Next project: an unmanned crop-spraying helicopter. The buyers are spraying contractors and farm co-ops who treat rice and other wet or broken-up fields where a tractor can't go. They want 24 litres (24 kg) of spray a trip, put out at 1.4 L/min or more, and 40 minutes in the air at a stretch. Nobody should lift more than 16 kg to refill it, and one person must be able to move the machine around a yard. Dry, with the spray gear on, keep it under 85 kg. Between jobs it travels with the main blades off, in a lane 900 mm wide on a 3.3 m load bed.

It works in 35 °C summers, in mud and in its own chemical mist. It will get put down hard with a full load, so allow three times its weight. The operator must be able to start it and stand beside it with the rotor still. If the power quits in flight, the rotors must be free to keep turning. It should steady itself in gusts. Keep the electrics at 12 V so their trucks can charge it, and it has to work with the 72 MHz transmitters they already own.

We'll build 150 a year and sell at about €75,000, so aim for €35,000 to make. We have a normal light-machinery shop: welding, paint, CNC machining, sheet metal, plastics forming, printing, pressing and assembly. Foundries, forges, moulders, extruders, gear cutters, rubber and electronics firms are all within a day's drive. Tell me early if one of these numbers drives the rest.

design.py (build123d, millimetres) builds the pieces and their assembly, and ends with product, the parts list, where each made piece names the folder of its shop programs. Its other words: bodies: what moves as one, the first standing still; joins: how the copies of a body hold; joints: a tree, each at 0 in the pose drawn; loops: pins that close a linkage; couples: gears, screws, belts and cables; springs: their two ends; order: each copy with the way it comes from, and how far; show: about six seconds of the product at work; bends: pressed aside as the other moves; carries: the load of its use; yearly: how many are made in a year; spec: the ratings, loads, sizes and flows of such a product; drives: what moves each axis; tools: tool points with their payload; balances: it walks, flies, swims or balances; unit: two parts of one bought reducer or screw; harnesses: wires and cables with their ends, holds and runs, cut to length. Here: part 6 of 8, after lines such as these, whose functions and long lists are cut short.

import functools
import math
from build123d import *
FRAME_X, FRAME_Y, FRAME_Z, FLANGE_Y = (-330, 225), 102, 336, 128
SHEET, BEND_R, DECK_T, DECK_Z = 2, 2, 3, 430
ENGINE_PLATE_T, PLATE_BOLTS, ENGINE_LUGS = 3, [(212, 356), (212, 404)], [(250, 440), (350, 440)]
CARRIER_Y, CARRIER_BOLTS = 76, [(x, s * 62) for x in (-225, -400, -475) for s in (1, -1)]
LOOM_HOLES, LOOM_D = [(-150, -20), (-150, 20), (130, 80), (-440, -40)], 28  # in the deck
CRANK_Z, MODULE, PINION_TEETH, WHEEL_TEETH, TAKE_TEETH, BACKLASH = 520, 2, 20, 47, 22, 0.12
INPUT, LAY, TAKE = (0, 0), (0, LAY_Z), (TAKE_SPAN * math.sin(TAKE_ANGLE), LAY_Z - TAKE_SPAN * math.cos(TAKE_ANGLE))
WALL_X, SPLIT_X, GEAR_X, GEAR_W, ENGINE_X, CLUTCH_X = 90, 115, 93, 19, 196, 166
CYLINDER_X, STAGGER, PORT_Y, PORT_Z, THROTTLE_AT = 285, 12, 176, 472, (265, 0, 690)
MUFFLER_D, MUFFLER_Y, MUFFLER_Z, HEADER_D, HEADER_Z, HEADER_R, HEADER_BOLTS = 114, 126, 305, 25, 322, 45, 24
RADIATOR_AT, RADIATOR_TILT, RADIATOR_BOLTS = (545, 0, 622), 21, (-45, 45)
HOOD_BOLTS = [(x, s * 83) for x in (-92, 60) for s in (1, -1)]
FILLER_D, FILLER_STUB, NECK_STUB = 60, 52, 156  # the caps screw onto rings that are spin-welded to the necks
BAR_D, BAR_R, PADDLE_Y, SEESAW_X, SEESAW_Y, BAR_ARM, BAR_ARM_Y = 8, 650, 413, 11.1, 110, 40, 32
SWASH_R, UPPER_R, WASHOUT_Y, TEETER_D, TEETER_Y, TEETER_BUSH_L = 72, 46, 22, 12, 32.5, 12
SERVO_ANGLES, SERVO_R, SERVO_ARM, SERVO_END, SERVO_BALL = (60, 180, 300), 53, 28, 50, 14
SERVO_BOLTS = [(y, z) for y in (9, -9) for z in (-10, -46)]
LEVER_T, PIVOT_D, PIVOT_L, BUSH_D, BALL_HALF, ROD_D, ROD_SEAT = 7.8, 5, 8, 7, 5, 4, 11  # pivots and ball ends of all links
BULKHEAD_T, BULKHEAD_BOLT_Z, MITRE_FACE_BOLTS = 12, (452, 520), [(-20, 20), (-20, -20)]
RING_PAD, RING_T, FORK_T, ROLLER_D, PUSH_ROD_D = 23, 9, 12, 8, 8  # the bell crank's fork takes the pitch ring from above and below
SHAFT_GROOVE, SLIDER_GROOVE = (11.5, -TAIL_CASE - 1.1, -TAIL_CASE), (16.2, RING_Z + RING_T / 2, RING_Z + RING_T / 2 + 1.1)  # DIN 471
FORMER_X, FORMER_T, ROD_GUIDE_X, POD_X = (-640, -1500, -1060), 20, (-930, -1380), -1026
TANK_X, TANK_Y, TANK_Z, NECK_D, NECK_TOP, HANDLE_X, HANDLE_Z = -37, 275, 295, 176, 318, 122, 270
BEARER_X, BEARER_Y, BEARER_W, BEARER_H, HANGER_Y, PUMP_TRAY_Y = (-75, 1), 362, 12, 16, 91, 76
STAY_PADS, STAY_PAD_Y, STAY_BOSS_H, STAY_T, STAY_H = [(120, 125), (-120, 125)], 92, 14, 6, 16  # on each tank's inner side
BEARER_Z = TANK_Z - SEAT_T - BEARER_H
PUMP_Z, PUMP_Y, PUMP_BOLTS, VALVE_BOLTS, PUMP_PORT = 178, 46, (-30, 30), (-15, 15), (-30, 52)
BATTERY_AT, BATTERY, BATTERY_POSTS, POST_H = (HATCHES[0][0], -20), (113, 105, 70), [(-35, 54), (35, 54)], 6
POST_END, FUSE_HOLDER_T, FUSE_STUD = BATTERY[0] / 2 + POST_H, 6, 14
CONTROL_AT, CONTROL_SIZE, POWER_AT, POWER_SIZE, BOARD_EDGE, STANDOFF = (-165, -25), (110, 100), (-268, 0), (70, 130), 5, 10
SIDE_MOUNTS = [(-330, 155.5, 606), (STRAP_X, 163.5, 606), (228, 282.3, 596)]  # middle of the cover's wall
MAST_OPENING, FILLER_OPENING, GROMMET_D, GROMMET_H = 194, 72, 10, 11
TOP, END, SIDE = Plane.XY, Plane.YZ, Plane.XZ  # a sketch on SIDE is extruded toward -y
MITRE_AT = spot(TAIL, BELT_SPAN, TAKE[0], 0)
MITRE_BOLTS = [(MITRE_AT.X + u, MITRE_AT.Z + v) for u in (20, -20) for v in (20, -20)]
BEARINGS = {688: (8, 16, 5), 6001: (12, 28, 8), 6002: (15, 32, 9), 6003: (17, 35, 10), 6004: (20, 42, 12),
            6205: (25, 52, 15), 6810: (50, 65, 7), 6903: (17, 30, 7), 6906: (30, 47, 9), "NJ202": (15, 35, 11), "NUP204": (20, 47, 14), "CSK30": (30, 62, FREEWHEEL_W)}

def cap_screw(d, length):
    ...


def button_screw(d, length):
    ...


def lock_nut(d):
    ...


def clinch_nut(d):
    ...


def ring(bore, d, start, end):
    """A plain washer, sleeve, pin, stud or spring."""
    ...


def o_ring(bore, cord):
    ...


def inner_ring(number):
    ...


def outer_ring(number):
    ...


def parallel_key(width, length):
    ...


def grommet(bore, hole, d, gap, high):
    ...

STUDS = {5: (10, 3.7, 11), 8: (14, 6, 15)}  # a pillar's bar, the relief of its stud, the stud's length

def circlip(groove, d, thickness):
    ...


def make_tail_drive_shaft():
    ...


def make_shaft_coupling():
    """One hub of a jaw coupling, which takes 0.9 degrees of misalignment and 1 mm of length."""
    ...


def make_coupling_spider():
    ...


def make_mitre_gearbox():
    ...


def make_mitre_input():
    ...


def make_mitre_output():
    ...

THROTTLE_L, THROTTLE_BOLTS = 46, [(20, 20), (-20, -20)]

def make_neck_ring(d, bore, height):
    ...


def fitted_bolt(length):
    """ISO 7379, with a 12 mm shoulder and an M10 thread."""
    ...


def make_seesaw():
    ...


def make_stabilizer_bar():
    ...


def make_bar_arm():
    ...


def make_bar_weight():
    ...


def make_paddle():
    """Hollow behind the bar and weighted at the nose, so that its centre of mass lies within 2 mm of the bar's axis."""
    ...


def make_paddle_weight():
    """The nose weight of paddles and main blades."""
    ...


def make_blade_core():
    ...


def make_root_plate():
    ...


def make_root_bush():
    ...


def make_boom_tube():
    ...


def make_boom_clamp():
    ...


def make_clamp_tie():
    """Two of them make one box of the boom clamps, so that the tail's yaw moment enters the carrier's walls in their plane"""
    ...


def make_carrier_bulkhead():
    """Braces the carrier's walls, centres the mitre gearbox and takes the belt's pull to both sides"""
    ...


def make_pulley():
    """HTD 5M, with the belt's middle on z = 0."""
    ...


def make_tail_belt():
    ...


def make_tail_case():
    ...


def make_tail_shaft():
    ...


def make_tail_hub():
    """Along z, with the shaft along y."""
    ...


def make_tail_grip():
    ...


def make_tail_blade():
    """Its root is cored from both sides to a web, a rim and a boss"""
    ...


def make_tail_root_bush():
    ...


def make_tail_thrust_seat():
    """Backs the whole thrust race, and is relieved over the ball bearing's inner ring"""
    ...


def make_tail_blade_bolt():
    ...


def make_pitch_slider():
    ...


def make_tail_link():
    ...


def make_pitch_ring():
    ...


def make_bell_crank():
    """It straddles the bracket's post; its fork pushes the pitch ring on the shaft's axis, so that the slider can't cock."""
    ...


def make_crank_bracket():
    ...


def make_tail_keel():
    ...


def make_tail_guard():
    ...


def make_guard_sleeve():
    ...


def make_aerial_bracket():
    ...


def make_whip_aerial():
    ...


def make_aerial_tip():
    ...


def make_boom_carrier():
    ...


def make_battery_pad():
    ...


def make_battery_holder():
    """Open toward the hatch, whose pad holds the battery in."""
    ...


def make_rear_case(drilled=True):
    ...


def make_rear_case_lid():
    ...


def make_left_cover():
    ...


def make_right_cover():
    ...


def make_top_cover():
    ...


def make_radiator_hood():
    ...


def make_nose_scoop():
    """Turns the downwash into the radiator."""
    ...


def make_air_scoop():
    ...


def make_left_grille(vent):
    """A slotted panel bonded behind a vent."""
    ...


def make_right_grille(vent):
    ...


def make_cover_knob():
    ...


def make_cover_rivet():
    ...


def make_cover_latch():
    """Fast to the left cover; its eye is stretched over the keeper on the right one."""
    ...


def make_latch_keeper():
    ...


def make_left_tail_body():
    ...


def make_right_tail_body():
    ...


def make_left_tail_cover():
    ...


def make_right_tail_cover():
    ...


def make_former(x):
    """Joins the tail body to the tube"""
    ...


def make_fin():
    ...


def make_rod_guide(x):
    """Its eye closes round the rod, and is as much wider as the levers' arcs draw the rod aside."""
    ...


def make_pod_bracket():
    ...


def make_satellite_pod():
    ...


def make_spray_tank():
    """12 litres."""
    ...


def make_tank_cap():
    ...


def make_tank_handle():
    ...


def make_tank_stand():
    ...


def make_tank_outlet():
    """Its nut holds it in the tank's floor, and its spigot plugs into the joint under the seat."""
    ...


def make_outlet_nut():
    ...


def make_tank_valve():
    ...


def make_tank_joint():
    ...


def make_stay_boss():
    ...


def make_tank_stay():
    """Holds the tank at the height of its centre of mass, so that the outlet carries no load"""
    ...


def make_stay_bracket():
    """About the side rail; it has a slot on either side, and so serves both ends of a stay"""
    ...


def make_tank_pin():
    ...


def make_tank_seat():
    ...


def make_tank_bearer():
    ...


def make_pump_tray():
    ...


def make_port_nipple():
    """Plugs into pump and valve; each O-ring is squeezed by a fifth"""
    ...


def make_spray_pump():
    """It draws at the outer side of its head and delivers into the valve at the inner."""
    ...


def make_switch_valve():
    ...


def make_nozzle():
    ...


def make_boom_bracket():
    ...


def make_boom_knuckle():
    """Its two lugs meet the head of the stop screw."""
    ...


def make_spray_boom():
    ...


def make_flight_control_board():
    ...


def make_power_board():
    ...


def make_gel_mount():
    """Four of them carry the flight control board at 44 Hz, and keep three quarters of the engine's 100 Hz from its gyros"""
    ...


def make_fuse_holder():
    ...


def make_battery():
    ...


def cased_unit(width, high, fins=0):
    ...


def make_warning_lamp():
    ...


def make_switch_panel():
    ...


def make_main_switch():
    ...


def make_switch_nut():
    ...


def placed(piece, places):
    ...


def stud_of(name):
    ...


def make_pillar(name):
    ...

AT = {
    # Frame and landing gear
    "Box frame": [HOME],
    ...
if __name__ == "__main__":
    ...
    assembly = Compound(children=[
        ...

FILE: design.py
        *placed(make_blade_core(), AT["Blade core"]),  # Blade core
        *placed(make_root_plate(), AT["Root plate"]),  # Root plate
        *placed(make_root_bush(), AT["Root bush"]),  # Root bush
        *placed(fitted_bolt(45), AT["Blade bolt"]),  # Blade bolt
        *placed(ring(10.5, 20, 0, 2), AT["Blade washer"]),  # Blade washer
        *placed(lock_nut(10), AT["Blade nut"]),  # Blade nut
        *placed(make_seesaw(), AT["Seesaw"]),  # Seesaw
        *placed(inner_ring(688), AT["Bar bearing inner ring"]),  # Bar bearing inner ring
        *placed(outer_ring(688), AT["Bar bearing outer ring"]),  # Bar bearing outer ring
        *placed(make_stabilizer_bar(), AT["Stabilizer bar"]),  # Stabilizer bar
        *placed(make_bar_arm(), AT["Bar arm"]),  # Bar arm
        *placed(ring(8.2, 14, 5, 12), AT["Bar spacer"]),  # Bar spacer
        *placed(ring(1.8, 3, -7, 7), AT["Bar pin"]),  # Bar pin
        *placed(make_bar_weight(), AT["Bar weight"]),  # Bar weight
        *placed(make_paddle(), AT["Paddle"]),  # Paddle
        *placed(make_paddle_weight(), AT["Paddle weight"]),  # Paddle weight
        *placed(make_boom_carrier(), AT["Boom carrier"]),  # Boom carrier
        *placed(button_screw(6, 12), AT["Carrier screw"]),  # Carrier screw
        *placed(make_tail_drive_shaft(), AT["Tail drive shaft"]),  # Tail drive shaft
        *placed(make_shaft_coupling(), AT["Shaft coupling"]),  # Shaft coupling
        *placed(make_coupling_spider(), AT["Coupling spider"]),  # Coupling spider
        *placed(ring(2.4, 4, -12, 12), AT["Coupling pin"]),  # Coupling pin
        *placed(make_mitre_gearbox(), AT["Mitre gearbox"]),  # Mitre gearbox
        *placed(make_mitre_input(), AT["Mitre input"]),  # Mitre input
        *placed(make_mitre_output(), AT["Mitre output"]),  # Mitre output
        *placed(button_screw(5, 10), AT["Mitre screw"]),  # Mitre screw
        *placed(make_carrier_bulkhead(), AT["Carrier bulkhead"]),  # Carrier bulkhead
        *placed(cap_screw(5, 20), AT["Mitre face screw"]),  # Mitre face screw
        *placed(make_pulley(), AT["Pulley"]),  # Pulley
        *placed(parallel_key(4, 20), AT["Pulley key"]),  # Pulley key
        *placed(ring(0, 4, -6, 0), AT["Pulley set screw"]),  # Pulley set screw
        *placed(make_tail_belt(), AT["Tail belt"]),  # Tail belt
        *placed(make_boom_clamp(), AT["Boom clamp"]),  # Boom clamp
        *placed(button_screw(6, 12), AT["Clamp screw"]),  # Clamp screw
        *placed(cap_screw(5, 25), AT["Pinch screw"]),  # Pinch screw
        *placed(make_clamp_tie(), AT["Clamp tie"]),  # Clamp tie
        *placed(make_boom_tube(), AT["Boom tube"]),  # Boom tube
        *placed(make_tail_case(), AT["Tail case"]),  # Tail case
        *placed(cap_screw(5, 75), AT["Tail case bolt"]),  # Tail case bolt
        *placed(lock_nut(5), AT["Tail case nut"]),  # Tail case nut
        *placed(inner_ring(6001), AT["Tail bearing inner ring"]),  # Tail bearing inner ring
        *placed(outer_ring(6001), AT["Tail bearing outer ring"]),  # Tail bearing outer ring
        *placed(make_tail_shaft(), AT["Tail shaft"]),  # Tail shaft
        *placed(circlip(SHAFT_GROOVE[0], 15.1, 1), AT["Tail shaft circlip"]),  # Tail shaft circlip
        *placed(ring(12.1, 16, 0, 8), AT["Pulley spacer"]),  # Pulley spacer
        *placed(make_tail_hub(), AT["Tail hub"]),  # Tail hub
        *placed(ring(2.4, 4, -10, 10), AT["Hub pin"]),  # Hub pin
        *placed(make_tail_grip(), AT["Tail grip"]),  # Tail grip
        *placed(inner_ring(688), AT["Tail grip bearing inner ring"]),  # Tail grip bearing inner ring
        *placed(outer_ring(688), AT["Tail grip bearing outer ring"]),  # Tail grip bearing outer ring
        *placed(make_tail_thrust_seat(), AT["Tail thrust seat"]),  # Tail thrust seat
        *placed(ring(8.2, 15.9, 0, 1), AT["Tail grip thrust race"]),  # Tail grip thrust race
        *placed(ring(8, 15.6, 0.03, 3), AT["Tail hub thrust race"]),  # Tail hub thrust race
        *placed(ring(5.3, 15, 0, 2), AT["Tail grip washer"]),  # Tail grip washer
        *placed(cap_screw(5, 12), AT["Tail grip screw"]),  # Tail grip screw
        *placed(make_tail_blade(), AT["Tail blade"]),  # Tail blade
        *placed(make_tail_root_bush(), AT["Tail root bush"]),  # Tail root bush
        *placed(ring(6.4, 12, 0, 1.6), AT["Tail blade washer"]),  # Tail blade washer
        *placed(make_tail_blade_bolt(), AT["Tail blade bolt"]),  # Tail blade bolt
        *placed(lock_nut(5), AT["Tail blade nut"]),  # Tail blade nut
        *placed(make_tail_link(), AT["Tail link"]),  # Tail link
        *placed(make_pitch_slider(), AT["Pitch slider"]),  # Pitch slider
        *placed(ring(12, 14, 0, 25), AT["Slider bush"]),  # Slider bush
        *placed(inner_ring(6903), AT["Slider bearing inner ring"]),  # Slider bearing inner ring
        *placed(outer_ring(6903), AT["Slider bearing outer ring"]),  # Slider bearing outer ring
        *placed(circlip(SLIDER_GROOVE[0], 20.6, 1), AT["Slider circlip"]),  # Slider circlip
        *placed(make_pitch_ring(), AT["Pitch ring"]),  # Pitch ring
        *placed(ring(PIVOT_D, ROLLER_D, 0.1, 0.1 + LEVER_T), AT["Fork roller"]),  # Fork roller
        *placed(make_bell_crank(), AT["Bell crank"]),  # Bell crank
        *placed(make_crank_bracket(), AT["Crank bracket"]),  # Crank bracket
        *placed(cap_screw(4, 12), AT["Crank bracket screw"]),  # Crank bracket screw
        *placed(make_tail_keel(), AT["Tail keel"]),  # Tail keel
        *placed(button_screw(5, 16), AT["Keel screw"]),  # Keel screw
        *placed(make_tail_guard(), AT["Tail guard"]),  # Tail guard
        *placed(make_guard_sleeve(), AT["Guard sleeve"]),  # Guard sleeve
        *placed(make_aerial_bracket(), AT["Aerial bracket"]),  # Aerial bracket
        *placed(button_screw(5, 30), AT["Aerial bolt"]),  # Aerial bolt
        *placed(lock_nut(5), AT["Aerial nut"]),  # Aerial nut
        *placed(make_whip_aerial(), AT["Whip aerial"]),  # Whip aerial
        *placed(make_aerial_tip(), AT["Aerial tip"]),  # Aerial tip
        *placed(make_tank_bearer(), AT["Tank bearer"]),  # Tank bearer
        *placed(ring(7, 12, 0, FRAME_Z - BEARER_Z - BEARER_H), AT["Hanger spacer"]),  # Hanger spacer
        *placed(cap_screw(6, 75), AT["Hanger bolt"]),  # Hanger bolt
        *placed(lock_nut(6), AT["Hanger nut"]),  # Hanger nut
        *placed(make_tank_seat(), AT["Tank seat"]),  # Tank seat
        *placed(button_screw(5, 12), AT["Seat screw"]),  # Seat screw
        *placed(make_tank_stand(), AT["Tank stand"]),  # Tank stand
        *placed(button_screw(6, 25), AT["Stand screw"]),  # Stand screw
        *placed(make_spray_tank(), AT["Spray tank"]),  # Spray tank
        *placed(make_neck_ring(NECK_D, NECK_STUB, 29), AT["Neck ring"]),  # Neck ring
        *placed(make_tank_cap(), AT["Tank cap"]),  # Tank cap
        *placed(make_tank_handle(), AT["Tank handle"]),  # Tank handle
        *placed(lock_nut(8), AT["Handle nut"]),  # Handle nut
        *placed(ring(8.1, 19, 0, 2.5), AT["Handle washer"]),  # Handle washer
        *placed(lock_nut(8), AT["Handle inner nut"]),  # Handle inner nut
        *placed(make_tank_outlet(), AT["Tank outlet"]),  # Tank outlet
        *placed(make_outlet_nut(), AT["Outlet nut"]),  # Outlet nut
        *placed(o_ring(12.5, 2), AT["Outlet O-ring"]),  # Outlet O-ring
        *placed(ring(20.2, 34, 0, 1.8), AT["Outlet gasket"]),  # Outlet gasket
        *placed(ring(36, 76, 0, 1.5), AT["Outlet washer"]),  # Outlet washer
        *placed(make_tank_valve(), AT["Tank valve"]),  # Tank valve
        *placed(make_tank_joint(), AT["Tank joint"]),  # Tank joint
        *placed(ring(0, 4, 0, 12), AT["Joint stud"]),  # Joint stud
        *placed(lock_nut(4), AT["Joint nut"]),  # Joint nut
        *placed(make_stay_boss(), AT["Stay boss"]),  # Stay boss
        *placed(make_tank_stay(), AT["Tank stay"]),  # Tank stay
        *placed(button_screw(6, 16), AT["Stay screw"]),  # Stay screw
        *placed(make_stay_bracket(), AT["Stay bracket"]),  # Stay bracket
        *placed(ring(0, 5, -10, 0), AT["Stay set screw"]),  # Stay set screw
        *placed(make_tank_pin(), AT["Tank pin"]),  # Tank pin
        *placed(make_pump_tray(), AT["Pump tray"]),  # Pump tray
        *placed(make_spray_pump(), AT["Spray pump"]),  # Spray pump
        *placed(make_switch_valve(), AT["Switch valve"]),  # Switch valve
        *placed(make_port_nipple(), AT["Port nipple"]),  # Port nipple
        *placed(o_ring(5.5, 1.5), AT["Nipple O-ring"]),  # Nipple O-ring
        *placed(button_screw(4, 10), AT["Pump screw"]),  # Pump screw
        *placed(make_boom_bracket(), AT["Boom bracket"]),  # Boom bracket
        *placed(button_screw(6, 16), AT["Bracket screw"]),  # Bracket screw
        *placed(lock_nut(6), AT["Bracket nut"]),  # Bracket nut
        *placed(cap_screw(5, 12), AT["Stop screw"]),  # Stop screw
        *placed(lock_nut(5), AT["Stop nut"]),  # Stop nut
        *placed(ring(8.4, 24, 0, 1.6), AT["Friction washer"]),  # Friction washer
        *placed(make_boom_knuckle(), AT["Boom knuckle"]),  # Boom knuckle
        *placed(cap_screw(8, 40), AT["Boom bolt"]),  # Boom bolt
        *placed(lock_nut(8), AT["Boom nut"]),  # Boom nut
        *placed(make_spray_boom(), AT["Spray boom"]),  # Spray boom
        *placed(make_nozzle(), AT["Nozzle"]),  # Nozzle
        *placed(make_flight_control_board(), AT["Flight control board"]),  # Flight control board
        *placed(make_power_board(), AT["Power board"]),  # Power board
        *placed(ring(3, 4.2, 0, STANDOFF), AT["Board standoff"]),  # Board standoff
        *placed(cap_screw(3, 8), AT["Board screw"]),  # Board screw
        *placed(make_gel_mount(), AT["Board mount"]),  # Board mount
        *placed(lock_nut(3), AT["Board nut"]),  # Board nut
        *placed(make_battery(), AT["Battery"]),  # Battery
        *placed(make_fuse_holder(), AT["Fuse holder"]),  # Fuse holder
        *placed(make_battery_holder(), AT["Battery holder"]),  # Battery holder
        *placed(make_battery_pad(), AT["Battery pad"]),  # Battery pad
        *placed(button_screw(5, 12), AT["Battery screw"]),  # Battery screw
        *placed(make_rear_case(), AT["Rear case"]),  # Rear case
        *placed(make_rear_case_lid(), AT["Rear case lid"]),  # Rear case lid
        *placed(button_screw(4.2, 13), AT["Rear case screw"]),  # Rear case screw
        *placed(cased_unit(50, 22), AT["Receiver"]),  # Receiver
        *placed(cased_unit(64, 30), AT["Engine controller"]),  # Engine controller
        *placed(button_screw(4.2, 13), AT["Unit screw"]),  # Unit screw
        *placed(button_screw(4, 16), AT["Lamp screw"]),  # Lamp screw
        *placed(lock_nut(4), AT["Lamp nut"]),  # Lamp nut
        *placed(make_warning_lamp(), AT["Warning lamp"]),  # Warning lamp
        *placed(cased_unit(66, 26, 9), AT["Regulator"]),  # Regulator
        *placed(button_screw(4, 10), AT["Regulator screw"]),  # Regulator screw
        *placed(make_switch_panel(), AT["Switch panel"]),  # Switch panel
        *placed(button_screw(5, 10), AT["Panel screw"]),  # Panel screw
        *placed(make_main_switch(), AT["Main switch"]),  # Main switch
        *placed(make_switch_nut(), AT["Switch nut"]),  # Switch nut
        *placed(grommet(22, LOOM_D, 34, DECK_T, 8), AT["Deck grommet"]),  # Deck grommet
        *placed(ring(11, 22.6, -3, 3), AT["Loom seal"]),  # Loom seal
        *placed(grommet(22, LOOM_D, 34, SHEET, 7), AT["Frame grommet"]),  # Frame grommet
        *placed(make_left_grille("rear"), AT["Left rear grille"]),  # Left rear grille
        *placed(make_left_grille("cheek"), AT["Left cheek grille"]),  # Left cheek grille
        *placed(make_left_grille("lower"), AT["Left lower grille"]),  # Left lower grille
        *placed(make_left_grille("grip"), AT["Left grip grille"]),  # Left grip grille
        *placed(make_right_grille("rear"), AT["Right rear grille"]),  # Right rear grille
        *placed(make_right_grille("cheek"), AT["Right cheek grille"]),  # Right cheek grille
        *placed(make_right_grille("lower"), AT["Right lower grille"]),  # Right lower grille
        *placed(make_right_grille("grip"), AT["Right grip grille"]),  # Right grip grille
        *placed(make_air_scoop(), AT["Air scoop"]),  # Air scoop
        *placed(cap_screw(5, 12), AT["Hood screw"]),  # Hood screw
        *placed(make_nose_scoop(), AT["Nose scoop"]),  # Nose scoop
        *placed(make_pillar("Rear side pillar"), AT["Rear side pillar"]),  # Rear side pillar
        *placed(make_pillar("Middle side pillar"), AT["Middle side pillar"]),  # Middle side pillar
        *placed(make_pillar("Front side pillar"), AT["Front side pillar"]),  # Front side pillar
        *placed(make_pillar("Front top pillar"), AT["Front top pillar"]),  # Front top pillar
        *placed(make_pillar("Middle top pillar"), AT["Middle top pillar"]),  # Middle top pillar
        *placed(make_pillar("Rear top pillar"), AT["Rear top pillar"]),  # Rear top pillar
        *placed(make_pillar("Panel pillar"), AT["Panel pillar"]),  # Panel pillar
        *placed(clinch_nut(5), AT["Tray clinch nut"]),  # Tray clinch nut
        *placed(lock_nut(5), AT["Lid nut"]),  # Lid nut
        *placed(grommet(5.2, GROMMET_D, 15, 3, GROMMET_H), AT["Side grommet"]),  # Side grommet
        *placed(button_screw(5, 20), AT["Side cover screw"]),  # Side cover screw
        *placed(make_cover_rivet(), AT["Cover rivet"]),  # Cover rivet
        *placed(grommet(5.2, GROMMET_D, 15, 3, GROMMET_H), AT["Top grommet"]),  # Top grommet
        *placed(make_cover_knob(), AT["Cover knob"]),  # Cover knob
        *placed(make_cover_latch(), AT["Cover latch"]),  # Cover latch
        *placed(make_latch_keeper(), AT["Latch keeper"]),  # Latch keeper
        *placed(make_former(FORMER_X[0]), AT["Front former"]),  # Front former
        *placed(make_former(FORMER_X[2]), AT["Middle former"]),  # Middle former
        *placed(make_former(FORMER_X[1]), AT["Rear former"]),  # Rear former
        *placed(ring(4.4, 14, 0, 2), AT["Tail cover washer"]),  # Tail cover washer
        *placed(button_screw(4.2, 16), AT["Tail cover screw"]),  # Tail cover screw
        *placed(ring(5.3, 10, 0, 10), AT["Tail cover spacer"]),  # Tail cover spacer
        *placed(grommet(5.2, GROMMET_D, 15, 2.4, 10), AT["Tail grommet"]),  # Tail grommet
        *placed(button_screw(5, 30), AT["Tail mount screw"]),  # Tail mount screw
        *placed(make_fin(), AT["Fin"]),  # Fin
        *placed(make_rod_guide(ROD_GUIDE_X[0]), AT["Front rod guide"]),  # Front rod guide
        *placed(make_rod_guide(ROD_GUIDE_X[1]), AT["Rear rod guide"]),  # Rear rod guide
        *placed(make_pod_bracket(), AT["Pod bracket"]),  # Pod bracket
        *placed(make_satellite_pod(), AT["Satellite pod"]),  # Satellite pod
        *placed(button_screw(4.2, 13), AT["Pod screw"]),  # Pod screw
        *placed(make_radiator_hood(), AT["Radiator hood"]),  # Radiator hood
        *placed(make_left_tail_body(), AT["Left tail body"]),  # Left tail body
        *placed(make_right_tail_body(), AT["Right tail body"]),  # Right tail body
        *placed(make_left_tail_cover(), AT["Left tail cover"]),  # Left tail cover
        *placed(make_right_tail_cover(), AT["Right tail cover"]),  # Right tail cover
        *placed(make_top_cover(), AT["Top cover"]),  # Top cover
        *placed(make_left_cover(), AT["Left cover"]),  # Left cover
        *placed(make_right_cover(), AT["Right cover"]),  # Right cover
    ])


# The product

ALU, TUBE_ALU, HARD_ALU, SHEET_ALU, CAST_ALU = "aluminium 6061-T6", "aluminium 6061-T4", "aluminium 7075-T6", "aluminium 5052-H32", "aluminium A356"
SHAFT_STEEL, GEAR_STEEL, STAINLESS = "alloy steel 42CrMo4", "case-hardening steel 16MnCr5", "stainless steel 304"  # the 42CrMo4 bar comes hardened and tempered
BLACK, GREY, SILVER, STEEL, DARK_STEEL, HOT_STEEL = "black anodised", "dark grey anodised", "aluminium", "steel", "blackened steel", "blackened steel"
WHITE, PEARL, RED, BLUE, NAVY = "white paint", "#e6e9ec plastic", "#b5202f paint", "#1663a8 paint", "#1a2850 paint"
PLASTIC, RUBBER, NATURAL = "black plastic", "black rubber", "#d9d6c8 plastic"
ENGINE = "petrol engine 390 cc, opposed twin 66 x 57, water-cooled, injected, 19.1 kW at 6000 rpm, 32 N m, with starter, 350 W generator and crank encoder"
THROTTLE = "throttle body 32 mm with 12 V servo and potentiometer, 1 N m"
SERVO = "industrial servo actuator 12 V, 6 N m, 66 x 30 x 56, with encoder"
MITRE = "mitre gearbox 1:1, 54 mm cube, 12 mm shafts, 8 N m"
COUPLING = "jaw coupling 25 x 46 with polyurethane spider, bores 12, cross-drilled, 12 N m"
FREEWHEEL = "sprag freewheel bearing CSK30P, 30 x 62 x 16, keyed, 138 N m"
HARD_PIN = "hardened stainless dowel pin ISO 8734 5 x 55"
ROD_END = "rod end M4 with collared ball, bore 4"
COARSE = {3: 0.5, 4: 0.7, 5: 0.8, 6: 1, 8: 1.25, 10: 1.5}


def made(folder, material, finish, **more):
    return {"folder": folder, "material": material, "finish": finish, **more}


def unit(name, material, grams, finish=None, threads=(), **more):
    return {"bought": name, "material": material, "finish": finish or material, "grams": grams, **({"threads": threads} if threads else {}), **more}


def sealed(number, grams):
    """One ring of a ball bearing that the gearbox's oil doesn't reach; it is greased for life."""
    bore, d, width = BEARINGS[number]
    return unit(f"sealed ball bearing {number}-2RS, {bore} x {d} x {width}", "steel", grams)


def male(d, start, end, pitch=None):
    return {"male": True, "d": d, "pitch": pitch or COARSE[d], "from": [0, 0, start], "to": [0, 0, end]}


def stud_thread(name):
    return [male(stud_of(name), -STUDS[stud_of(name)][2], -1.5)]


def tapped(centres, d, start, end, on=TOP, pitch=None):
    return [{"male": False, "d": d, "pitch": pitch or COARSE[d], "from": on.from_local_coords((u, v, start)), "to": on.from_local_coords((u, v, end))} for u, v in centres]


ENGINE_THREADS = tapped([(y, THROTTLE_AT[2] - CRANK_Z + z) for y, z in THROTTLE_BOLTS], 5, THROTTLE_AT[0], THROTTLE_AT[0] + 14, END)
RADIATOR_THREADS = tapped(HOOD_BOLTS, 5, 12, 0)

for s in (1, -1):
    ENGINE_THREADS += tapped([(x, z - CRANK_Z) for x, z in ENGINE_LUGS], 8, s * FRAME_Y, s * (FRAME_Y - 20), SIDE)
    ENGINE_THREADS += tapped([(CYLINDER_X + s * HEADER_BOLTS, y) for y in (PORT_Y, -PORT_Y)], 6, PORT_Z - CRANK_Z, PORT_Z - CRANK_Z + 15)
    ENGINE_THREADS += tapped([(SIDE_MOUNTS[2][0], SIDE_MOUNTS[2][2] - CRANK_Z)], 8, s * 30, s * 10, SIDE)
    RADIATOR_THREADS += tapped([(x, 0) for x in RADIATOR_BOLTS], 6, s * FRAME_Y, s * (FRAME_Y - 14), SIDE)
MITRE_THREADS = tapped([(x - MITRE_AT.X, z - MITRE_AT.Z) for x, z in MITRE_BOLTS], 5, TAKE[0] - CARRIER_Y, TAKE[0] - CARRIER_Y + 12, SIDE)
MITRE_THREADS += tapped(MITRE_FACE_BOLTS, 5, 27, 17, END)

PIECES = {
    # Frame and landing gear
    "Box frame": made("box_frame", SHEET_ALU, BLACK),
    "Frame end": made("frame_end", SHEET_ALU, BLACK),
    "Window grommet": unit("EPDM grommet strip for 2 mm sheet, 270 long", "rubber", 6, RUBBER, flexible=True),
    "Window seal": made("window_seal", "foam", RUBBER),
    "Hatch": made("hatch", SHEET_ALU, BLACK),
    "Hatch clinch nut": {"bought": "CLINCH M4"},
    "Hatch screw": {"bought": "ISO7380 M4x8 thread lock"},
    "Deck": made("deck", ALU, BLACK),
    "Flange clinch nut": {"bought": "CLINCH M5"},
    "Wall clinch nut": {"bought": "CLINCH M6"},
    "Deck clinch nut": {"bought": "CLINCH M6"},
    "Regulator clinch nut": {"bought": "CLINCH M4"},
    "Deck screw": {"bought": "ISO7380 M5x10 thread lock"},
    "Leg post": made("leg_post", ALU, GREY),
    "Post bolt": {"bought": "ISO4762 M6x30 thread lock"},
    "Side rail": made("side_rail", ALU, SILVER),
    "Rail plug": unit("ribbed tube plug 16 x 1.5", "HDPE", 1, PLASTIC),
    "Rail set screw": {"bought": "ISO4026 M5x8 thread lock"},
    "Leg": made("leg", HARD_ALU, WHITE),
    "Leg bolt": {"bought": "ISO4762 M6x25 thread lock"},
    "Skid": made("skid", ALU, BLUE),
    "Skid saddle": made("skid_saddle", ALU, SILVER),
    "Saddle screw": {"bought": "ISO7380 M6x16 thread lock", "finish": "stainless steel"},
    "Skid screw": {"bought": "ISO7380 M5x30 thread lock", "finish": "stainless steel"},
    "Wheel plate": made("wheel_plate", ALU, BLUE),
    "Wheel plate bolt": {"bought": "ISO7380 M5x35"},
    "Wheel plate nut": {"bought": "ISO7040 M5"},
    "Wheel": made("wheel", "PA12", PLASTIC),
    "Axle sleeve": unit("spacer sleeve 6.2 x 10 x 20", "stainless steel", 8),
    "Axle bolt": {"bought": "ISO7380 M6x35"},
    "Axle nut": {"bought": "ISO7040 M6"},
    # Gearbox and clutch
    "Gearcase": made("gearcase", CAST_ALU, SILVER),
    "Foot bolt": {"bought": "ISO4762 M6x16 thread lock"},
    "Plug ring": unit("flat sealing ring DIN 7603 10 x 14 x 1", "copper", 0.6),
    "Filler plug": unit("breather plug M10 x 1 with baffle", "brass", 12, threads=[male(10, 0, -8, 1)]),
    "Drain plug": unit("screw plug DIN 908 M10 x 1", "steel", 7, threads=[male(10, 0, -8, 1)]),
    "Clutch housing": made("clutch_housing", CAST_ALU, SILVER),
    "Housing screw": {"bought": "ISO4762 M5x16 thread lock"},
    "Housing dowel": {"bought": "ISO2338 4x24"},
    "Mast tower": made("mast_tower", CAST_ALU, SILVER),
    "Tower screw": {"bought": "ISO4762 M6x16 thread lock"},
    "Bearing cap": made("bearing_cap", ALU, BLACK),
    "Cap screw": {"bought": "ISO4762 M5x25 thread lock"},
    "Mast": made("mast", SHAFT_STEEL, DARK_STEEL),
    "Mast key": unit("parallel key DIN 6885 8 x 7 x 25", "steel", 10),
    "Crown wheel": unit("bevel gear module 3, 45 teeth, case-hardened and lapped", "steel", 1230),
    "Crown shim": unit("shim ring DIN 988 28 x 40 x 0.5", "steel", 2.5),
    "Crown circlip": unit("shaft circlip DIN 471 28 x 1.5", "spring steel", 3, DARK_STEEL, flexible=True),
    "Mast shim": unit("shim ring DIN 988 30 x 42 x 0.5", "steel", 2.7),
    "Mast foot bearing inner ring": {"bought": "BEARING 6004"},
    "Mast foot bearing outer ring": {"bought": "BEARING 6004"},
    "Mast head bearing inner ring": sealed(6205, 45),
    "Mast head bearing outer ring": sealed(6205, 85),
    "Mast seal": unit("rotary shaft seal 25 x 40 x 7, type A, nbr", "rubber", 12, RUBBER),
    "Layshaft": made("layshaft", SHAFT_STEEL, STEEL),
    "Bevel pinion": unit("bevel pinion module 3, 15 teeth, case-hardened and lapped", "steel", 175),
    "Pinion shim": unit("shim ring DIN 988 20 x 28 x 0.5", "steel", 1.2),
    "Pinion washer": unit("hardened washer DIN 6340 8.4 x 23 x 4", "steel", 11),
    "Pinion bolt": {"bought": "ISO4762 M8x20 thread lock"},
    "Lay gear": made("lay_gear", GEAR_STEEL, STEEL),
    "Lay rear bearing inner ring": unit("cylindrical roller bearing NUP204, 20 x 47 x 14", "steel", 40),
    "Lay rear bearing outer ring": unit("cylindrical roller bearing NUP204, 20 x 47 x 14", "steel", 80),
    "Lay front bearing inner ring": unit("cylindrical roller bearing NJ202, 15 x 35 x 11", "steel", 15),
    "Lay front bearing outer ring": unit("cylindrical roller bearing NJ202, 15 x 35 x 11", "steel", 34),
    "Input shaft": made("input_shaft", SHAFT_STEEL, STEEL),
    "Input pinion": made("input_pinion", GEAR_STEEL, STEEL),
    "Input rear bearing inner ring": {"bought": "BEARING 6002"},
    "Input rear bearing outer ring": {"bought": "BEARING 6002"},
    "Input front bearing inner ring": unit("ball bearing 6906, 30 x 47 x 9", "steel", 17),
    "Input front bearing outer ring": unit("ball bearing 6906, 30 x 47 x 9", "steel", 31),
    "Input seal": unit("rotary shaft seal 30 x 42 x 7, type A, fkm", "rubber", 11, RUBBER),
    "Tail output shaft": made("tail_output_shaft", SHAFT_STEEL, DARK_STEEL),
    "Tail pinion": made("tail_pinion", GEAR_STEEL, STEEL),
    "Output bearing inner ring": {"bought": "BEARING 6001"},
    "Output bearing outer ring": {"bought": "BEARING 6001"},
    "Output seal": unit("rotary shaft seal 12 x 22 x 7, type A, fkm", "rubber", 4, RUBBER),
    "Gear key": unit("parallel key DIN 6885 6 x 6 x 18", "steel", 5),
    "Tail pinion key": unit("parallel key DIN 6885 5 x 5 x 18", "steel", 3),
    "Freewheel inner ring": unit(FREEWHEEL, "steel", 65),
    "Freewheel outer ring": unit(FREEWHEEL, "steel", 135),
    "Freewheel key": unit("parallel key DIN 6885 8 x 7 x 14", "steel", 5),
    "Freewheel circlip": unit("shaft circlip DIN 471 30 x 1.5", "spring steel", 3, DARK_STEEL, flexible=True),
    "Clutch drum": made("clutch_drum", "steel C45", STEEL),
    "Clutch hub": made("clutch_hub", "steel C45", STEEL),
    "Clutch key": unit("parallel key DIN 6885 6 x 6 x 18", "steel", 5),
    "Clutch washer": unit("large washer ISO 7093 M8", "steel", 6),
    "Clutch bolt": {"bought": "ISO4017 M8x20 thread lock"},
    "Clutch shoe": made("clutch_shoe", "steel C45", DARK_STEEL),
    "Clutch lining": made("clutch_lining", "phenolic laminate", "brown plastic"),
    "Shoe bolt": unit("shoulder screw 8 x 25, M6, thread lock", "steel", 17, threads=[male(6, 0, -8)]),
    "Clutch spring": made("clutch_spring", "spring steel", DARK_STEEL),
    # Engine, cooling, exhaust and fuel
    "Engine": unit(ENGINE, "cast aluminium", 17500, SILVER, ENGINE_THREADS),
    "Crankshaft": unit(ENGINE, "steel", 750, threads=tapped([(0, 0)], 8, CLUTCH_X + 0.5, CLUTCH_X + 22)),
    "Engine bolt": {"bought": "ISO4762 M8x25 thread lock"},
    "Engine plate": made("engine_plate", ALU, BLACK),
    "Engine plate bolt": {"bought": "ISO4762 M8x16 thread lock"},
    "Engine plate nut": {"bought": "ISO7040 M8"},
    "Throttle body": unit(THROTTLE, "aluminium", 380),
    "Throttle valve": unit(THROTTLE, "brass", 20),
    "Air cleaner case": made("air_cleaner_case", "PA6-GF30", PLASTIC),
    "Throttle screw": {"bought": "ISO4762 M5x60 thread lock"},
    "Air filter": unit("oiled foam air filter pad 179 x 103 x 20", "foam", 15, "yellow plastic"),
    "Lid gasket": made("lid_gasket", "foam", RUBBER),
    "Lid spacer": unit("round spacer M4 x 2, bore 4.5, outside 8", "PA6", 0.1, NATURAL),
    "Air cleaner lid": made("air_cleaner_lid", "acetal (POM)", PLASTIC),
    "Lid screw": {"bought": "TAPPING 4.2x16"},
    "Radiator": unit("brazed aluminium radiator 268 x 192 x 44 with pressure cap and fan 12 V 60 W", "aluminium", 1800, GREY, RADIATOR_THREADS),
    "Radiator screw": {"bought": "ISO7380 M6x12 thread lock"},
    "Lower coolant hose": unit("shaped EPDM coolant hose 16 x 22, long", "rubber", 90, RUBBER),
    "Upper coolant hose": unit("shaped EPDM coolant hose 16 x 22, short", "rubber", 60, RUBBER),
    "Hose clip": unit("spring band hose clip 22 mm", "spring steel", 4, STEEL, flexible=True),
    "Exhaust ring": unit("exhaust crush ring 22 x 30, 2 thick when tightened", "copper", 3),
    "Header pipe": made("header_pipe", STAINLESS, HOT_STEEL),
    "Header flange": made("header_flange", STAINLESS, HOT_STEEL),
    "Header bolt": {"bought": "ISO4762 M6x16 thread lock"},
    "Muffler shell": made("muffler_shell", STAINLESS, HOT_STEEL),
    "Muffler end": made("muffler_end", STAINLESS, HOT_STEEL),
    "Muffler outlet end": made("muffler_outlet_end", STAINLESS, HOT_STEEL),
    "Muffler baffle": made("muffler_baffle", STAINLESS, HOT_STEEL),
    "Muffler stay": made("muffler_stay", STAINLESS, HOT_STEEL),
    "Heat shield": made("heat_shield", STAINLESS, HOT_STEEL),
    "Tail pipe": made("tail_pipe", STAINLESS, HOT_STEEL),
    "Guard pillar": made("guard_pillar", HARD_ALU, BLACK, threads=stud_thread("Guard pillar")),
    "Guard pillar nut": {"bought": "ISO7040 M5"},
    "Muffler guard": made("muffler_guard", SHEET_ALU, BLACK),
    "Guard screw": {"bought": "ISO7380 M5x10 thread lock"},
    "Tray pillar": made("tray_pillar", HARD_ALU, BLACK, threads=stud_thread("Tray pillar")),
    "Tray pillar nut": {"bought": "ISO7040 M5"},
    "Fuel tray": made("fuel_tray", SHEET_ALU, BLACK),
    "Tray screw": {"bought": "ISO7380 M5x10 thread lock"},
    "Fuel tank": made("fuel_tank", "HDPE", NATURAL),
    "Filler ring": unit("spin-weld neck ring 60 x 3", "HDPE", 12, NATURAL, [male(FILLER_D, 0, -18, 3)]),
    "Pump grommet": unit("NBR tank grommet 24 x 30 for a 2.5 mm wall", "rubber", 4, RUBBER, flexible=True),
    "Fuel pump": unit("in-tank fuel pump 12 V 15 W, 3 bar, with barbed neck", "acetal", 180, PLASTIC),
    "Fuel cap": unit("vented fuel cap 60 x 3", "PA6", 50, PLASTIC, tapped([(0, 0)], FILLER_D, -16, 0, pitch=3)),
    "Tank strap": made("tank_strap", SHEET_ALU, BLACK),
    # Swashplate and servos
    "Servo plate": made("servo_plate", ALU, BLACK),
    "Servo": unit(SERVO, "aluminium", 340, BLACK, tapped(SERVO_BOLTS, 4, SERVO_END, SERVO_END - 10, END)),
    "Servo output": unit(SERVO, "steel", 20, threads=tapped([(0, 6), (0, -6)], 3, 4, 0.1)),
    "Servo screw": {"bought": "ISO4762 M4x10 thread lock"},
    "Servo arm": made("servo_arm", ALU, BLACK),
    "Servo arm screw": {"bought": "ISO4762 M3x8 thread lock"},
    "Radius post": made("radius_post", ALU, BLACK),
    "Radius post screw": {"bought": "ISO4762 M4x10 thread lock"},
    "Swash lower ring": made("swash_lower_ring", HARD_ALU, BLACK),
    "Swash bearing inner ring": unit("thin section ball bearing 6810-2RS, 50 x 65 x 7", "steel", 18),
    "Swash bearing outer ring": unit("thin section ball bearing 6810-2RS, 50 x 65 x 7", "steel", 34),
    "Swash snap ring": unit("snap ring SW50, groove 49 x 1.6", "spring steel", 4, DARK_STEEL, flexible=True),
    "Keeper washer": unit("large washer ISO 7093 M4", "steel", 0.8),
    "Keeper screw": {"bought": "ISO7380 M4x8 thread lock"},
    "Swash upper ring": made("swash_upper_ring", HARD_ALU, BLACK),
    "Swash ball": unit("spherical plain bearing GE25, 25 x 42 x 20, PTFE lined", "steel", 60),
    "Swash ball seat": unit("spherical plain bearing GE25, 25 x 42 x 20, PTFE lined", "steel", 55, DARK_STEEL),
    "Washout base": made("washout_base", HARD_ALU, BLACK),
    "Washout bush": unit("wrapped PTFE bush 25 x 28 x 20", "bronze", 19),
    "Washout arm": made("washout_arm", HARD_ALU, BLACK),
    "Washout link": made("washout_link", HARD_ALU, BLACK),
    "Mast boot": unit("EPDM bellows 26 x 41 x 16", "rubber", 6, RUBBER),
    "Rod end": unit(ROD_END, "steel", 7, DARK_STEEL, tapped([(0, 0)], ROD_D, 20, ROD_SEAT - 1, END)),
    "Rod end ball": unit(ROD_END, "steel", 3),
    "Ball screw": {"bought": "ISO4762 M4x16 thread lock"},
    "Rod end stud": {"bought": "ISO4026 M4x16 thread lock"},
    "Servo rod": made("servo_rod", STAINLESS, STEEL),
    "Pitch rod": made("pitch_rod", STAINLESS, STEEL),
    "Seesaw rod": made("seesaw_rod", STAINLESS, STEEL),
    "Paddle rod": made("paddle_rod", STAINLESS, STEEL),
    "Tail push rod": made("tail_push_rod", HARD_ALU, BLACK),
    "Push rod stud": {"bought": "ISO4026 M4x20 thread lock"},
    "Radius rod": made("radius_rod", STAINLESS, STEEL),
    "Pivot bolt": unit("stainless shoulder screw 5 x 8, M4, thread lock", "stainless steel", 4, threads=[male(4, 0, -6)]),
    "Pivot bush": unit("wrapped PTFE bush 5 x 7 x 8", "bronze", 1.1),
    # Rotor head
    "Centre hub": made("centre_hub", HARD_ALU, BLACK),
    "Guide pin": unit(HARD_PIN, "stainless steel", 8.5),
    "Yoke": made("yoke", HARD_ALU, BLACK),
    "Teeter bush": unit("wrapped PTFE bush 12 x 14 x 12", "bronze", 3.6),
    "Teeter bolt": unit("shoulder screw 12 x 65, M10, class 12.9", "steel", 84, DARK_STEEL, [male(10, -2 * TEETER_Y, -2 * TEETER_Y - 16)]),
    "Teeter nut": {"bought": "ISO7040 M10"},
    "Teeter damper": made("teeter_damper", "rubber NR", RUBBER),
    "Spindle": made("spindle", SHAFT_STEEL, DARK_STEEL),
    "Spindle bolt": {"bought": "ISO4762 M8x70"},
    "Spindle nut": {"bought": "ISO7040 M8"},
    "Spindle spacer": made("spindle_spacer", "stainless steel 303", STEEL),
    "Grip root bearing inner ring": sealed(6903, 6),
    "Grip root bearing outer ring": sealed(6903, 12),
    "Grip end bearing inner ring": sealed(6003, 13),
    "Grip end bearing outer ring": sealed(6003, 26),
    "Grip thrust race": unit("axial cylindrical roller bearing 81103, 17 x 30 x 9, 31 kN static", "steel", 10),
    "Spindle thrust race": unit("axial cylindrical roller bearing 81103, 17 x 30 x 9, 31 kN static", "steel", 17),
    "Blade grip": made("blade_grip", HARD_ALU, BLACK),
    "Pitch arm": made("pitch_arm", HARD_ALU, BLACK),
    "Pitch arm screw": {"bought": "ISO4762 M5x20 thread lock"},
    "Mixing lever": made("mixing_lever", HARD_ALU, BLACK),
    "Main blade": made("main_blade", "SMC", WHITE),
    "Lower blade shell": made("lower_blade_shell", "SMC", WHITE),
    "Blade spar": made("blade_spar", "G10 laminate", "#b9c79a plastic"),
    "Blade core": made("blade_core", "foam", "beige plastic"),
    "Root plate": made("root_plate", ALU, BLACK),
    "Root bush": made("root_bush", "stainless steel 303", STEEL),
    "Blade bolt": unit("shoulder screw 12 x 45, M10, class 12.9", "steel", 66, DARK_STEEL, [male(10, -45, -61)]),
    "Blade washer": {"bought": "ISO7089 M10"},
    "Blade nut": {"bought": "ISO7040 M10"},
    "Seesaw": made("seesaw", HARD_ALU, BLACK),
    "Bar bearing inner ring": sealed(688, 1.4),
    "Bar bearing outer ring": sealed(688, 2.6),
    "Stabilizer bar": made("stabilizer_bar", STAINLESS, DARK_STEEL, threads=[male(BAR_D, s * (PADDLE_Y + 24), s * (PADDLE_Y - 26)) for s in (1, -1)]),
    "Bar arm": made("bar_arm", HARD_ALU, BLACK),
    "Bar spacer": unit("round spacer M8 x 7, bore 8.2, outside 14", "acetal", 1, PLASTIC),
    "Bar pin": unit("spring pin ISO 8752 3 x 14", "stainless steel", 0.5),
    "Bar weight": made("bar_weight", "stainless steel 303", DARK_STEEL, threads=tapped([(0, 0)], BAR_D, -22, 0)),
    "Paddle": made("paddle", "PA12", PLASTIC),
    "Paddle weight": made("paddle_weight", STAINLESS, STEEL),
    # Tail
    "Boom carrier": made("boom_carrier", SHEET_ALU, BLACK),
    "Carrier screw": {"bought": "ISO7380 M6x12 thread lock"},
    "Tail drive shaft": made("tail_drive_shaft", "steel C45", DARK_STEEL),
    "Shaft coupling": unit(COUPLING, "aluminium", 19),
    "Coupling spider": unit(COUPLING, "TPU", 3, "red plastic"),
    "Coupling pin": unit("spring pin ISO 8752 4 x 24", "steel", 1.5),
    "Mitre gearbox": unit(MITRE, "aluminium", 200, threads=MITRE_THREADS),
    "Mitre input": unit(MITRE, "steel", 70),
    "Mitre output": unit(MITRE, "steel", 95),
    "Mitre screw": {"bought": "ISO7380 M5x10 thread lock"},
    "Carrier bulkhead": made("carrier_bulkhead", ALU, BLACK),
    "Mitre face screw": {"bought": "ISO4762 M5x20 thread lock"},
    "Pulley": unit("timing pulley HTD 5M, 24 teeth, 15 mm belt, bore 12, keyed", "aluminium", 60, threads=tapped([(0, -14)], 4, -13, -6, SIDE)),
    "Pulley key": unit("parallel key DIN 6885 4 x 4 x 20", "steel", 2),
    "Pulley set screw": {"bought": "ISO4026 M4x6 thread lock"},
    "Tail belt": unit("timing belt HTD 5M, 15 wide, endless, 2925 long, 585 teeth", "rubber", 150, RUBBER, flexible=True),
    "Boom clamp": made("boom_clamp", ALU, BLACK),
    "Clamp screw": {"bought": "ISO7380 M6x12 thread lock"},
    "Pinch screw": {"bought": "ISO4762 M5x25 thread lock"},
    "Clamp tie": made("clamp_tie", ALU, BLACK),
    "Boom tube": made("boom_tube", ALU, BLACK),
    "Tail case": made("tail_case", ALU, GREY),
    "Tail case bolt": {"bought": "ISO4762 M5x75"},
    "Tail case nut": {"bought": "ISO7040 M5"},
    "Tail bearing inner ring": sealed(6001, 7),
    "Tail bearing outer ring": sealed(6001, 15),
    "Tail shaft": made("tail_shaft", SHAFT_STEEL, DARK_STEEL),
    "Tail shaft circlip": unit("shaft circlip DIN 471 12 x 1", "spring steel", 0.5, DARK_STEEL, flexible=True),
    "Pulley spacer": made("pulley_spacer", ALU, SILVER),
    "Tail hub": made("tail_hub", SHAFT_STEEL, DARK_STEEL),
    "Hub pin": unit("spring pin ISO 8752 4 x 20", "steel", 1.3),
    "Tail grip": made("tail_grip", HARD_ALU, GREY),
    "Tail grip bearing inner ring": sealed(688, 1.4),
    "Tail grip bearing outer ring": sealed(688, 2.6),
    "Tail thrust seat": made("tail_thrust_seat", "stainless steel 303", STEEL),
    "Tail grip thrust race": unit("axial needle bearing 8 x 16 x 4 with its races, 8 kN static", "steel", 1.2),
    "Tail hub thrust race": unit("axial needle bearing 8 x 16 x 4 with its races, 8 kN static", "steel", 2.8),
    "Tail grip washer": unit("hardened thick washer DIN 7349 5.3 x 15 x 2", "steel", 2.4),
    "Tail grip screw": {"bought": "ISO4762 M5x12 thread lock"},
    "Tail blade": made("tail_blade", "PA6-GF30", "dark grey plastic"),
    "Tail root bush": made("tail_root_bush", "stainless steel 303", STEEL),
    "Tail blade washer": {"bought": "ISO7089 M6"},
    "Tail blade bolt": unit("shoulder screw 6 x 25, M5, class 12.9", "steel", 9, DARK_STEEL, [male(5, -25, -34.5)]),
    "Tail blade nut": {"bought": "ISO7040 M5"},
    "Tail link": made("tail_link", HARD_ALU, BLACK),
    "Pitch slider": made("pitch_slider", HARD_ALU, BLACK),
    "Slider bush": unit("wrapped PTFE bush 12 x 14 x 25", "bronze", 7.5),
    "Slider bearing inner ring": sealed(6903, 6),
    "Slider bearing outer ring": sealed(6903, 12),
    "Slider circlip": unit("shaft circlip DIN 471 17 x 1", "spring steel", 0.8, DARK_STEEL, flexible=True),
    "Pitch ring": made("pitch_ring", HARD_ALU, BLACK),
    "Fork roller": unit("oiled sintered bush 5 x 8 x 8", "bronze", 1.6),
    "Bell crank": made("bell_crank", HARD_ALU, BLACK),
    "Crank bracket": made("crank_bracket", ALU, GREY),
    "Crank bracket screw": {"bought": "ISO4762 M4x12 thread lock"},
    "Tail keel": made("tail_keel", ALU, SILVER),
    "Keel screw": {"bought": "ISO7380 M5x16 thread lock"},
    "Tail guard": made("tail_guard", "spring stainless steel 301", DARK_STEEL),
    "Guard sleeve": unit("EPDM sponge grip 8 x 18 x 150 with collar", "foam", 8, RUBBER),
    "Aerial bracket": made("aerial_bracket", "PA12", PLASTIC),
    "Aerial bolt": {"bought": "ISO7380 M5x30"},
    "Aerial nut": {"bought": "ISO7040 M5"},
    "Whip aerial": unit("glass-fibre whip aerial 72 MHz, 520 long, SMA socket", "glass fibre", 35, "light grey plastic"),
    "Aerial tip": made("aerial_tip", "PA12", PLASTIC),
    # Sprayer
    "Tank bearer": made("tank_bearer", ALU, SILVER),
    "Hanger spacer": made("hanger_spacer", ALU, BLACK),
    "Hanger bolt": {"bought": "ISO4762 M6x75"},
    "Hanger nut": {"bought": "ISO7040 M6"},
    "Tank seat": made("tank_seat", ALU, SILVER),
    "Seat screw": {"bought": "ISO7380 M5x12 thread lock"},
    "Tank stand": made("tank_stand", TUBE_ALU, SILVER),
    "Stand screw": {"bought": "ISO7380 M6x25 thread lock"},
    "Spray tank": made("spray_tank", "HDPE", NATURAL),
    "Neck ring": unit("spin-weld neck ring 176 x 3", "HDPE", 140, NATURAL, [male(NECK_D, 0, -29, 3)]),
    "Tank cap": unit("vented sprayer tank lid 176 x 3", "PP", 150, "#b8222a plastic", tapped([(0, 0)], NECK_D, -29, 0, pitch=3)),
    "Tank handle": made("tank_handle", ALU, SILVER, threads=[{**thread, "male": True} for thread in tapped([(HANDLE_X, 0), (-HANDLE_X, 0)], 8, -16, 14)]),
    "Handle nut": {"bought": "ISO7040 M8", "finish": "stainless steel"},
    "Handle washer": unit("EPDM-faced sealing washer 8 x 19 x 2.5", "stainless steel", 2.5),
    "Handle inner nut": {"bought": "ISO7040 M8", "finish": "stainless steel"},
    "Tank outlet": made("tank_outlet", "acetal (POM)", PLASTIC, threads=[male(20, -12, -3, 1.5)]),
    "Outlet nut": unit("back nut M20 x 1.5", "PA6", 2, PLASTIC, tapped([(0, 0)], 20, 0, 6, pitch=1.5)),
    "Outlet O-ring": unit("FKM O-ring 12.5 x 2", "rubber FKM", 0.3, RUBBER),
    "Outlet gasket": unit("EPDM flat gasket 20 x 34 x 1.8", "rubber", 1, RUBBER),
    "Outlet washer": made("outlet_washer", STAINLESS, STEEL),
    "Tank valve": unit("check valve cartridge 10 x 11 with O-ring, opens at 0.08 bar", "acetal", 1, NATURAL),
    "Tank joint": unit("flanged tank socket 16 with filter and check valve, elbow for 8 mm hose", "PP", 25, PLASTIC),
    "Joint stud": {"bought": "STUD M4x12"},
    "Joint nut": {"bought": "ISO10511 M4", "finish": "stainless steel"},
    "Stay boss": unit("spin-weld boss 32 x 14 with stainless M6 insert", "HDPE", 9, NATURAL, tapped([(0, 0)], 6, STAY_BOSS_H, 2)),
    "Tank stay": made("tank_stay", ALU, SILVER),
    "Stay screw": {"bought": "ISO7380 M6x16 thread lock", "finish": "stainless steel"},
    "Stay bracket": made("stay_bracket", ALU, GREY),
    "Stay set screw": {"bought": "ISO4026 M5x10 thread lock"},
    "Tank pin": unit("detent pin 5 x 30 with knob, stainless, 12 kN double shear", "stainless steel", 14),
    "Pump tray": made("pump_tray", SHEET_ALU, BLACK),
    "Spray pump": unit("gear pump with motor, 12 V 25 W, 1 L/min at 3 bar", "PPS", 520, PLASTIC, tapped([(u, 0) for u in PUMP_BOLTS], 4, 0, 10)),
    "Switch valve": unit("motor valve 12 V 4 W, side or centre outlet, with bleed cock", "PPS", 320, PLASTIC, tapped([(-35, v) for v in VALVE_BOLTS], 4, 0, 10)),
    "Port nipple": made("port_nipple", "acetal (POM)", PLASTIC),
    "Nipple O-ring": unit("FKM O-ring 5.5 x 1.5", "rubber FKM", 0.1, RUBBER),
    "Pump screw": {"bought": "ISO7380 M4x10 thread lock"},
    "Boom bracket": made("boom_bracket", SHEET_ALU, GREY),
    "Bracket screw": {"bought": "ISO7380 M6x16"},
    "Bracket nut": {"bought": "ISO7040 M6"},
    "Stop screw": {"bought": "ISO4762 M5x12"},
    "Stop nut": {"bought": "ISO7040 M5"},
    "Friction washer": unit("nylon friction washer 8.4 x 24 x 1.6", "PA6", 1, NATURAL),
    "Boom knuckle": made("boom_knuckle", ALU, GREY),
    "Boom bolt": {"bought": "ISO4762 M8x40"},
    "Boom nut": {"bought": "ISO7040 M8"},
    "Spray boom": made("spray_boom", STAINLESS, STEEL),
    "Nozzle": unit("flat-fan nozzle with push-in body for 12 mm tube, 0.8 L/min", "acetal", 30, "#2f7d55 plastic"),
    # Electrics
    "Flight control board": made("flight_control_board", "FR4", "green"),
    "Power board": made("power_board", "FR4", "green"),
    "Board standoff": {"bought": "STANDOFF M3x10"},
    "Board screw": {"bought": "ISO4762 M3x8 thread lock"},
    "Board mount": unit("silicone gel mount 8 x 8 with two steel studs M3 x 8, 1.5 N/mm", "silicone", 2, RUBBER, [male(3, 0, -8), male(3, 8, 16)]),
    "Board nut": {"bought": "ISO10511 M3"},
    "Battery": unit("sealed lead battery 12 V 6 Ah, 113 x 70 x 105", "ABS", 2100, PLASTIC, tapped(BATTERY_POSTS[1:], 5, POST_END, POST_END - 8, END)),
    "Fuse holder": unit("battery post fuse holder M5 with strip fuses of 25 A and 60 A", "PA6", 30, "red plastic"),
    "Battery holder": made("battery_holder", "PA12", PLASTIC),
    "Battery pad": unit("EPDM buffer block 40 x 20 x 26", "rubber", 22, RUBBER),
    "Battery screw": {"bought": "ISO7380 M5x12 nylon patch"},  # a locking fluid would crack the battery's case
    "Rear case": made("rear_case", "ASA", PLASTIC),
    "Rear case lid": made("rear_case_lid", "acrylic", PLASTIC),
    "Rear case screw": {"bought": "TAPPING 4.2x13"},
    "Receiver": unit("72 MHz diversity receiver, 5 V, serial output", "ABS", 120, PLASTIC),
    "Engine controller": unit("engine controller for injection and ignition, 12 V", "ABS", 350, PLASTIC),
    "Unit screw": {"bought": "TAPPING 4.2x13"},
    "Lamp screw": {"bought": "ISO7380 M4x16"},
    "Lamp nut": {"bought": "ISO10511 M4"},
    "Warning lamp": unit("LED warning lamp 12 V 3 W", "PC", 110, "light grey plastic"),
    "Regulator": unit("rectifier regulator 14 V 25 A", "aluminium", 320, GREY),
    "Regulator screw": {"bought": "ISO7380 M4x10 thread lock"},
    "Switch panel": made("switch_panel", SHEET_ALU, BLACK),
    "Panel screw": {"bought": "ISO7380 M5x10 thread lock"},
    "Main switch": unit("rotary main switch, 12 V 30 A, M16 bush", "PA6", 60, PLASTIC, [male(16, 0, 10, 1)]),
    "Switch nut": unit("panel nut M16 x 1", "steel", 5, DARK_STEEL, tapped([(0, 0)], 16, 0, 4, pitch=1)),
    "Deck grommet": unit("EPDM grommet 22 x 28 for 3 mm sheet", "rubber", 4, RUBBER, flexible=True),
    "Loom seal": unit("slit EPDM sponge bung 11 x 23 x 6", "foam", 0.4, RUBBER),
    "Frame grommet": unit("EPDM grommet 22 x 28 for 2 mm sheet", "rubber", 4, RUBBER, flexible=True),
    # Covers
    "Left rear grille": made("left_rear_grille", "PA12", PLASTIC),
    "Left cheek grille": made("left_cheek_grille", "PA12", PLASTIC),
    "Left lower grille": made("left_lower_grille", "PA12", PLASTIC),
    "Left grip grille": made("left_grip_grille", "PA12", PLASTIC),
    "Right rear grille": made("right_rear_grille", "PA12", PLASTIC),
    "Right cheek grille": made("right_cheek_grille", "PA12", PLASTIC),
    "Right lower grille": made("right_lower_grille", "PA12", PLASTIC),
    "Right grip grille": made("right_grip_grille", "PA12", PLASTIC),
    "Air scoop": made("air_scoop", "ASA", PLASTIC),
    "Hood screw": {"bought": "ISO4762 M5x12"},
    "Nose scoop": made("nose_scoop", "ASA", PLASTIC),
    "Rear side pillar": made("rear_side_pillar", HARD_ALU, BLACK, threads=stud_thread("Rear side pillar")),
    "Middle side pillar": made("middle_side_pillar", HARD_ALU, BLACK, threads=stud_thread("Middle side pillar")),
    "Front side pillar": made("front_side_pillar", HARD_ALU, BLACK, threads=stud_thread("Front side pillar")),
    "Front top pillar": made("front_top_pillar", HARD_ALU, BLACK, threads=stud_thread("Front top pillar")),
    "Middle top pillar": made("middle_top_pillar", HARD_ALU, BLACK, threads=stud_thread("Middle top pillar")),
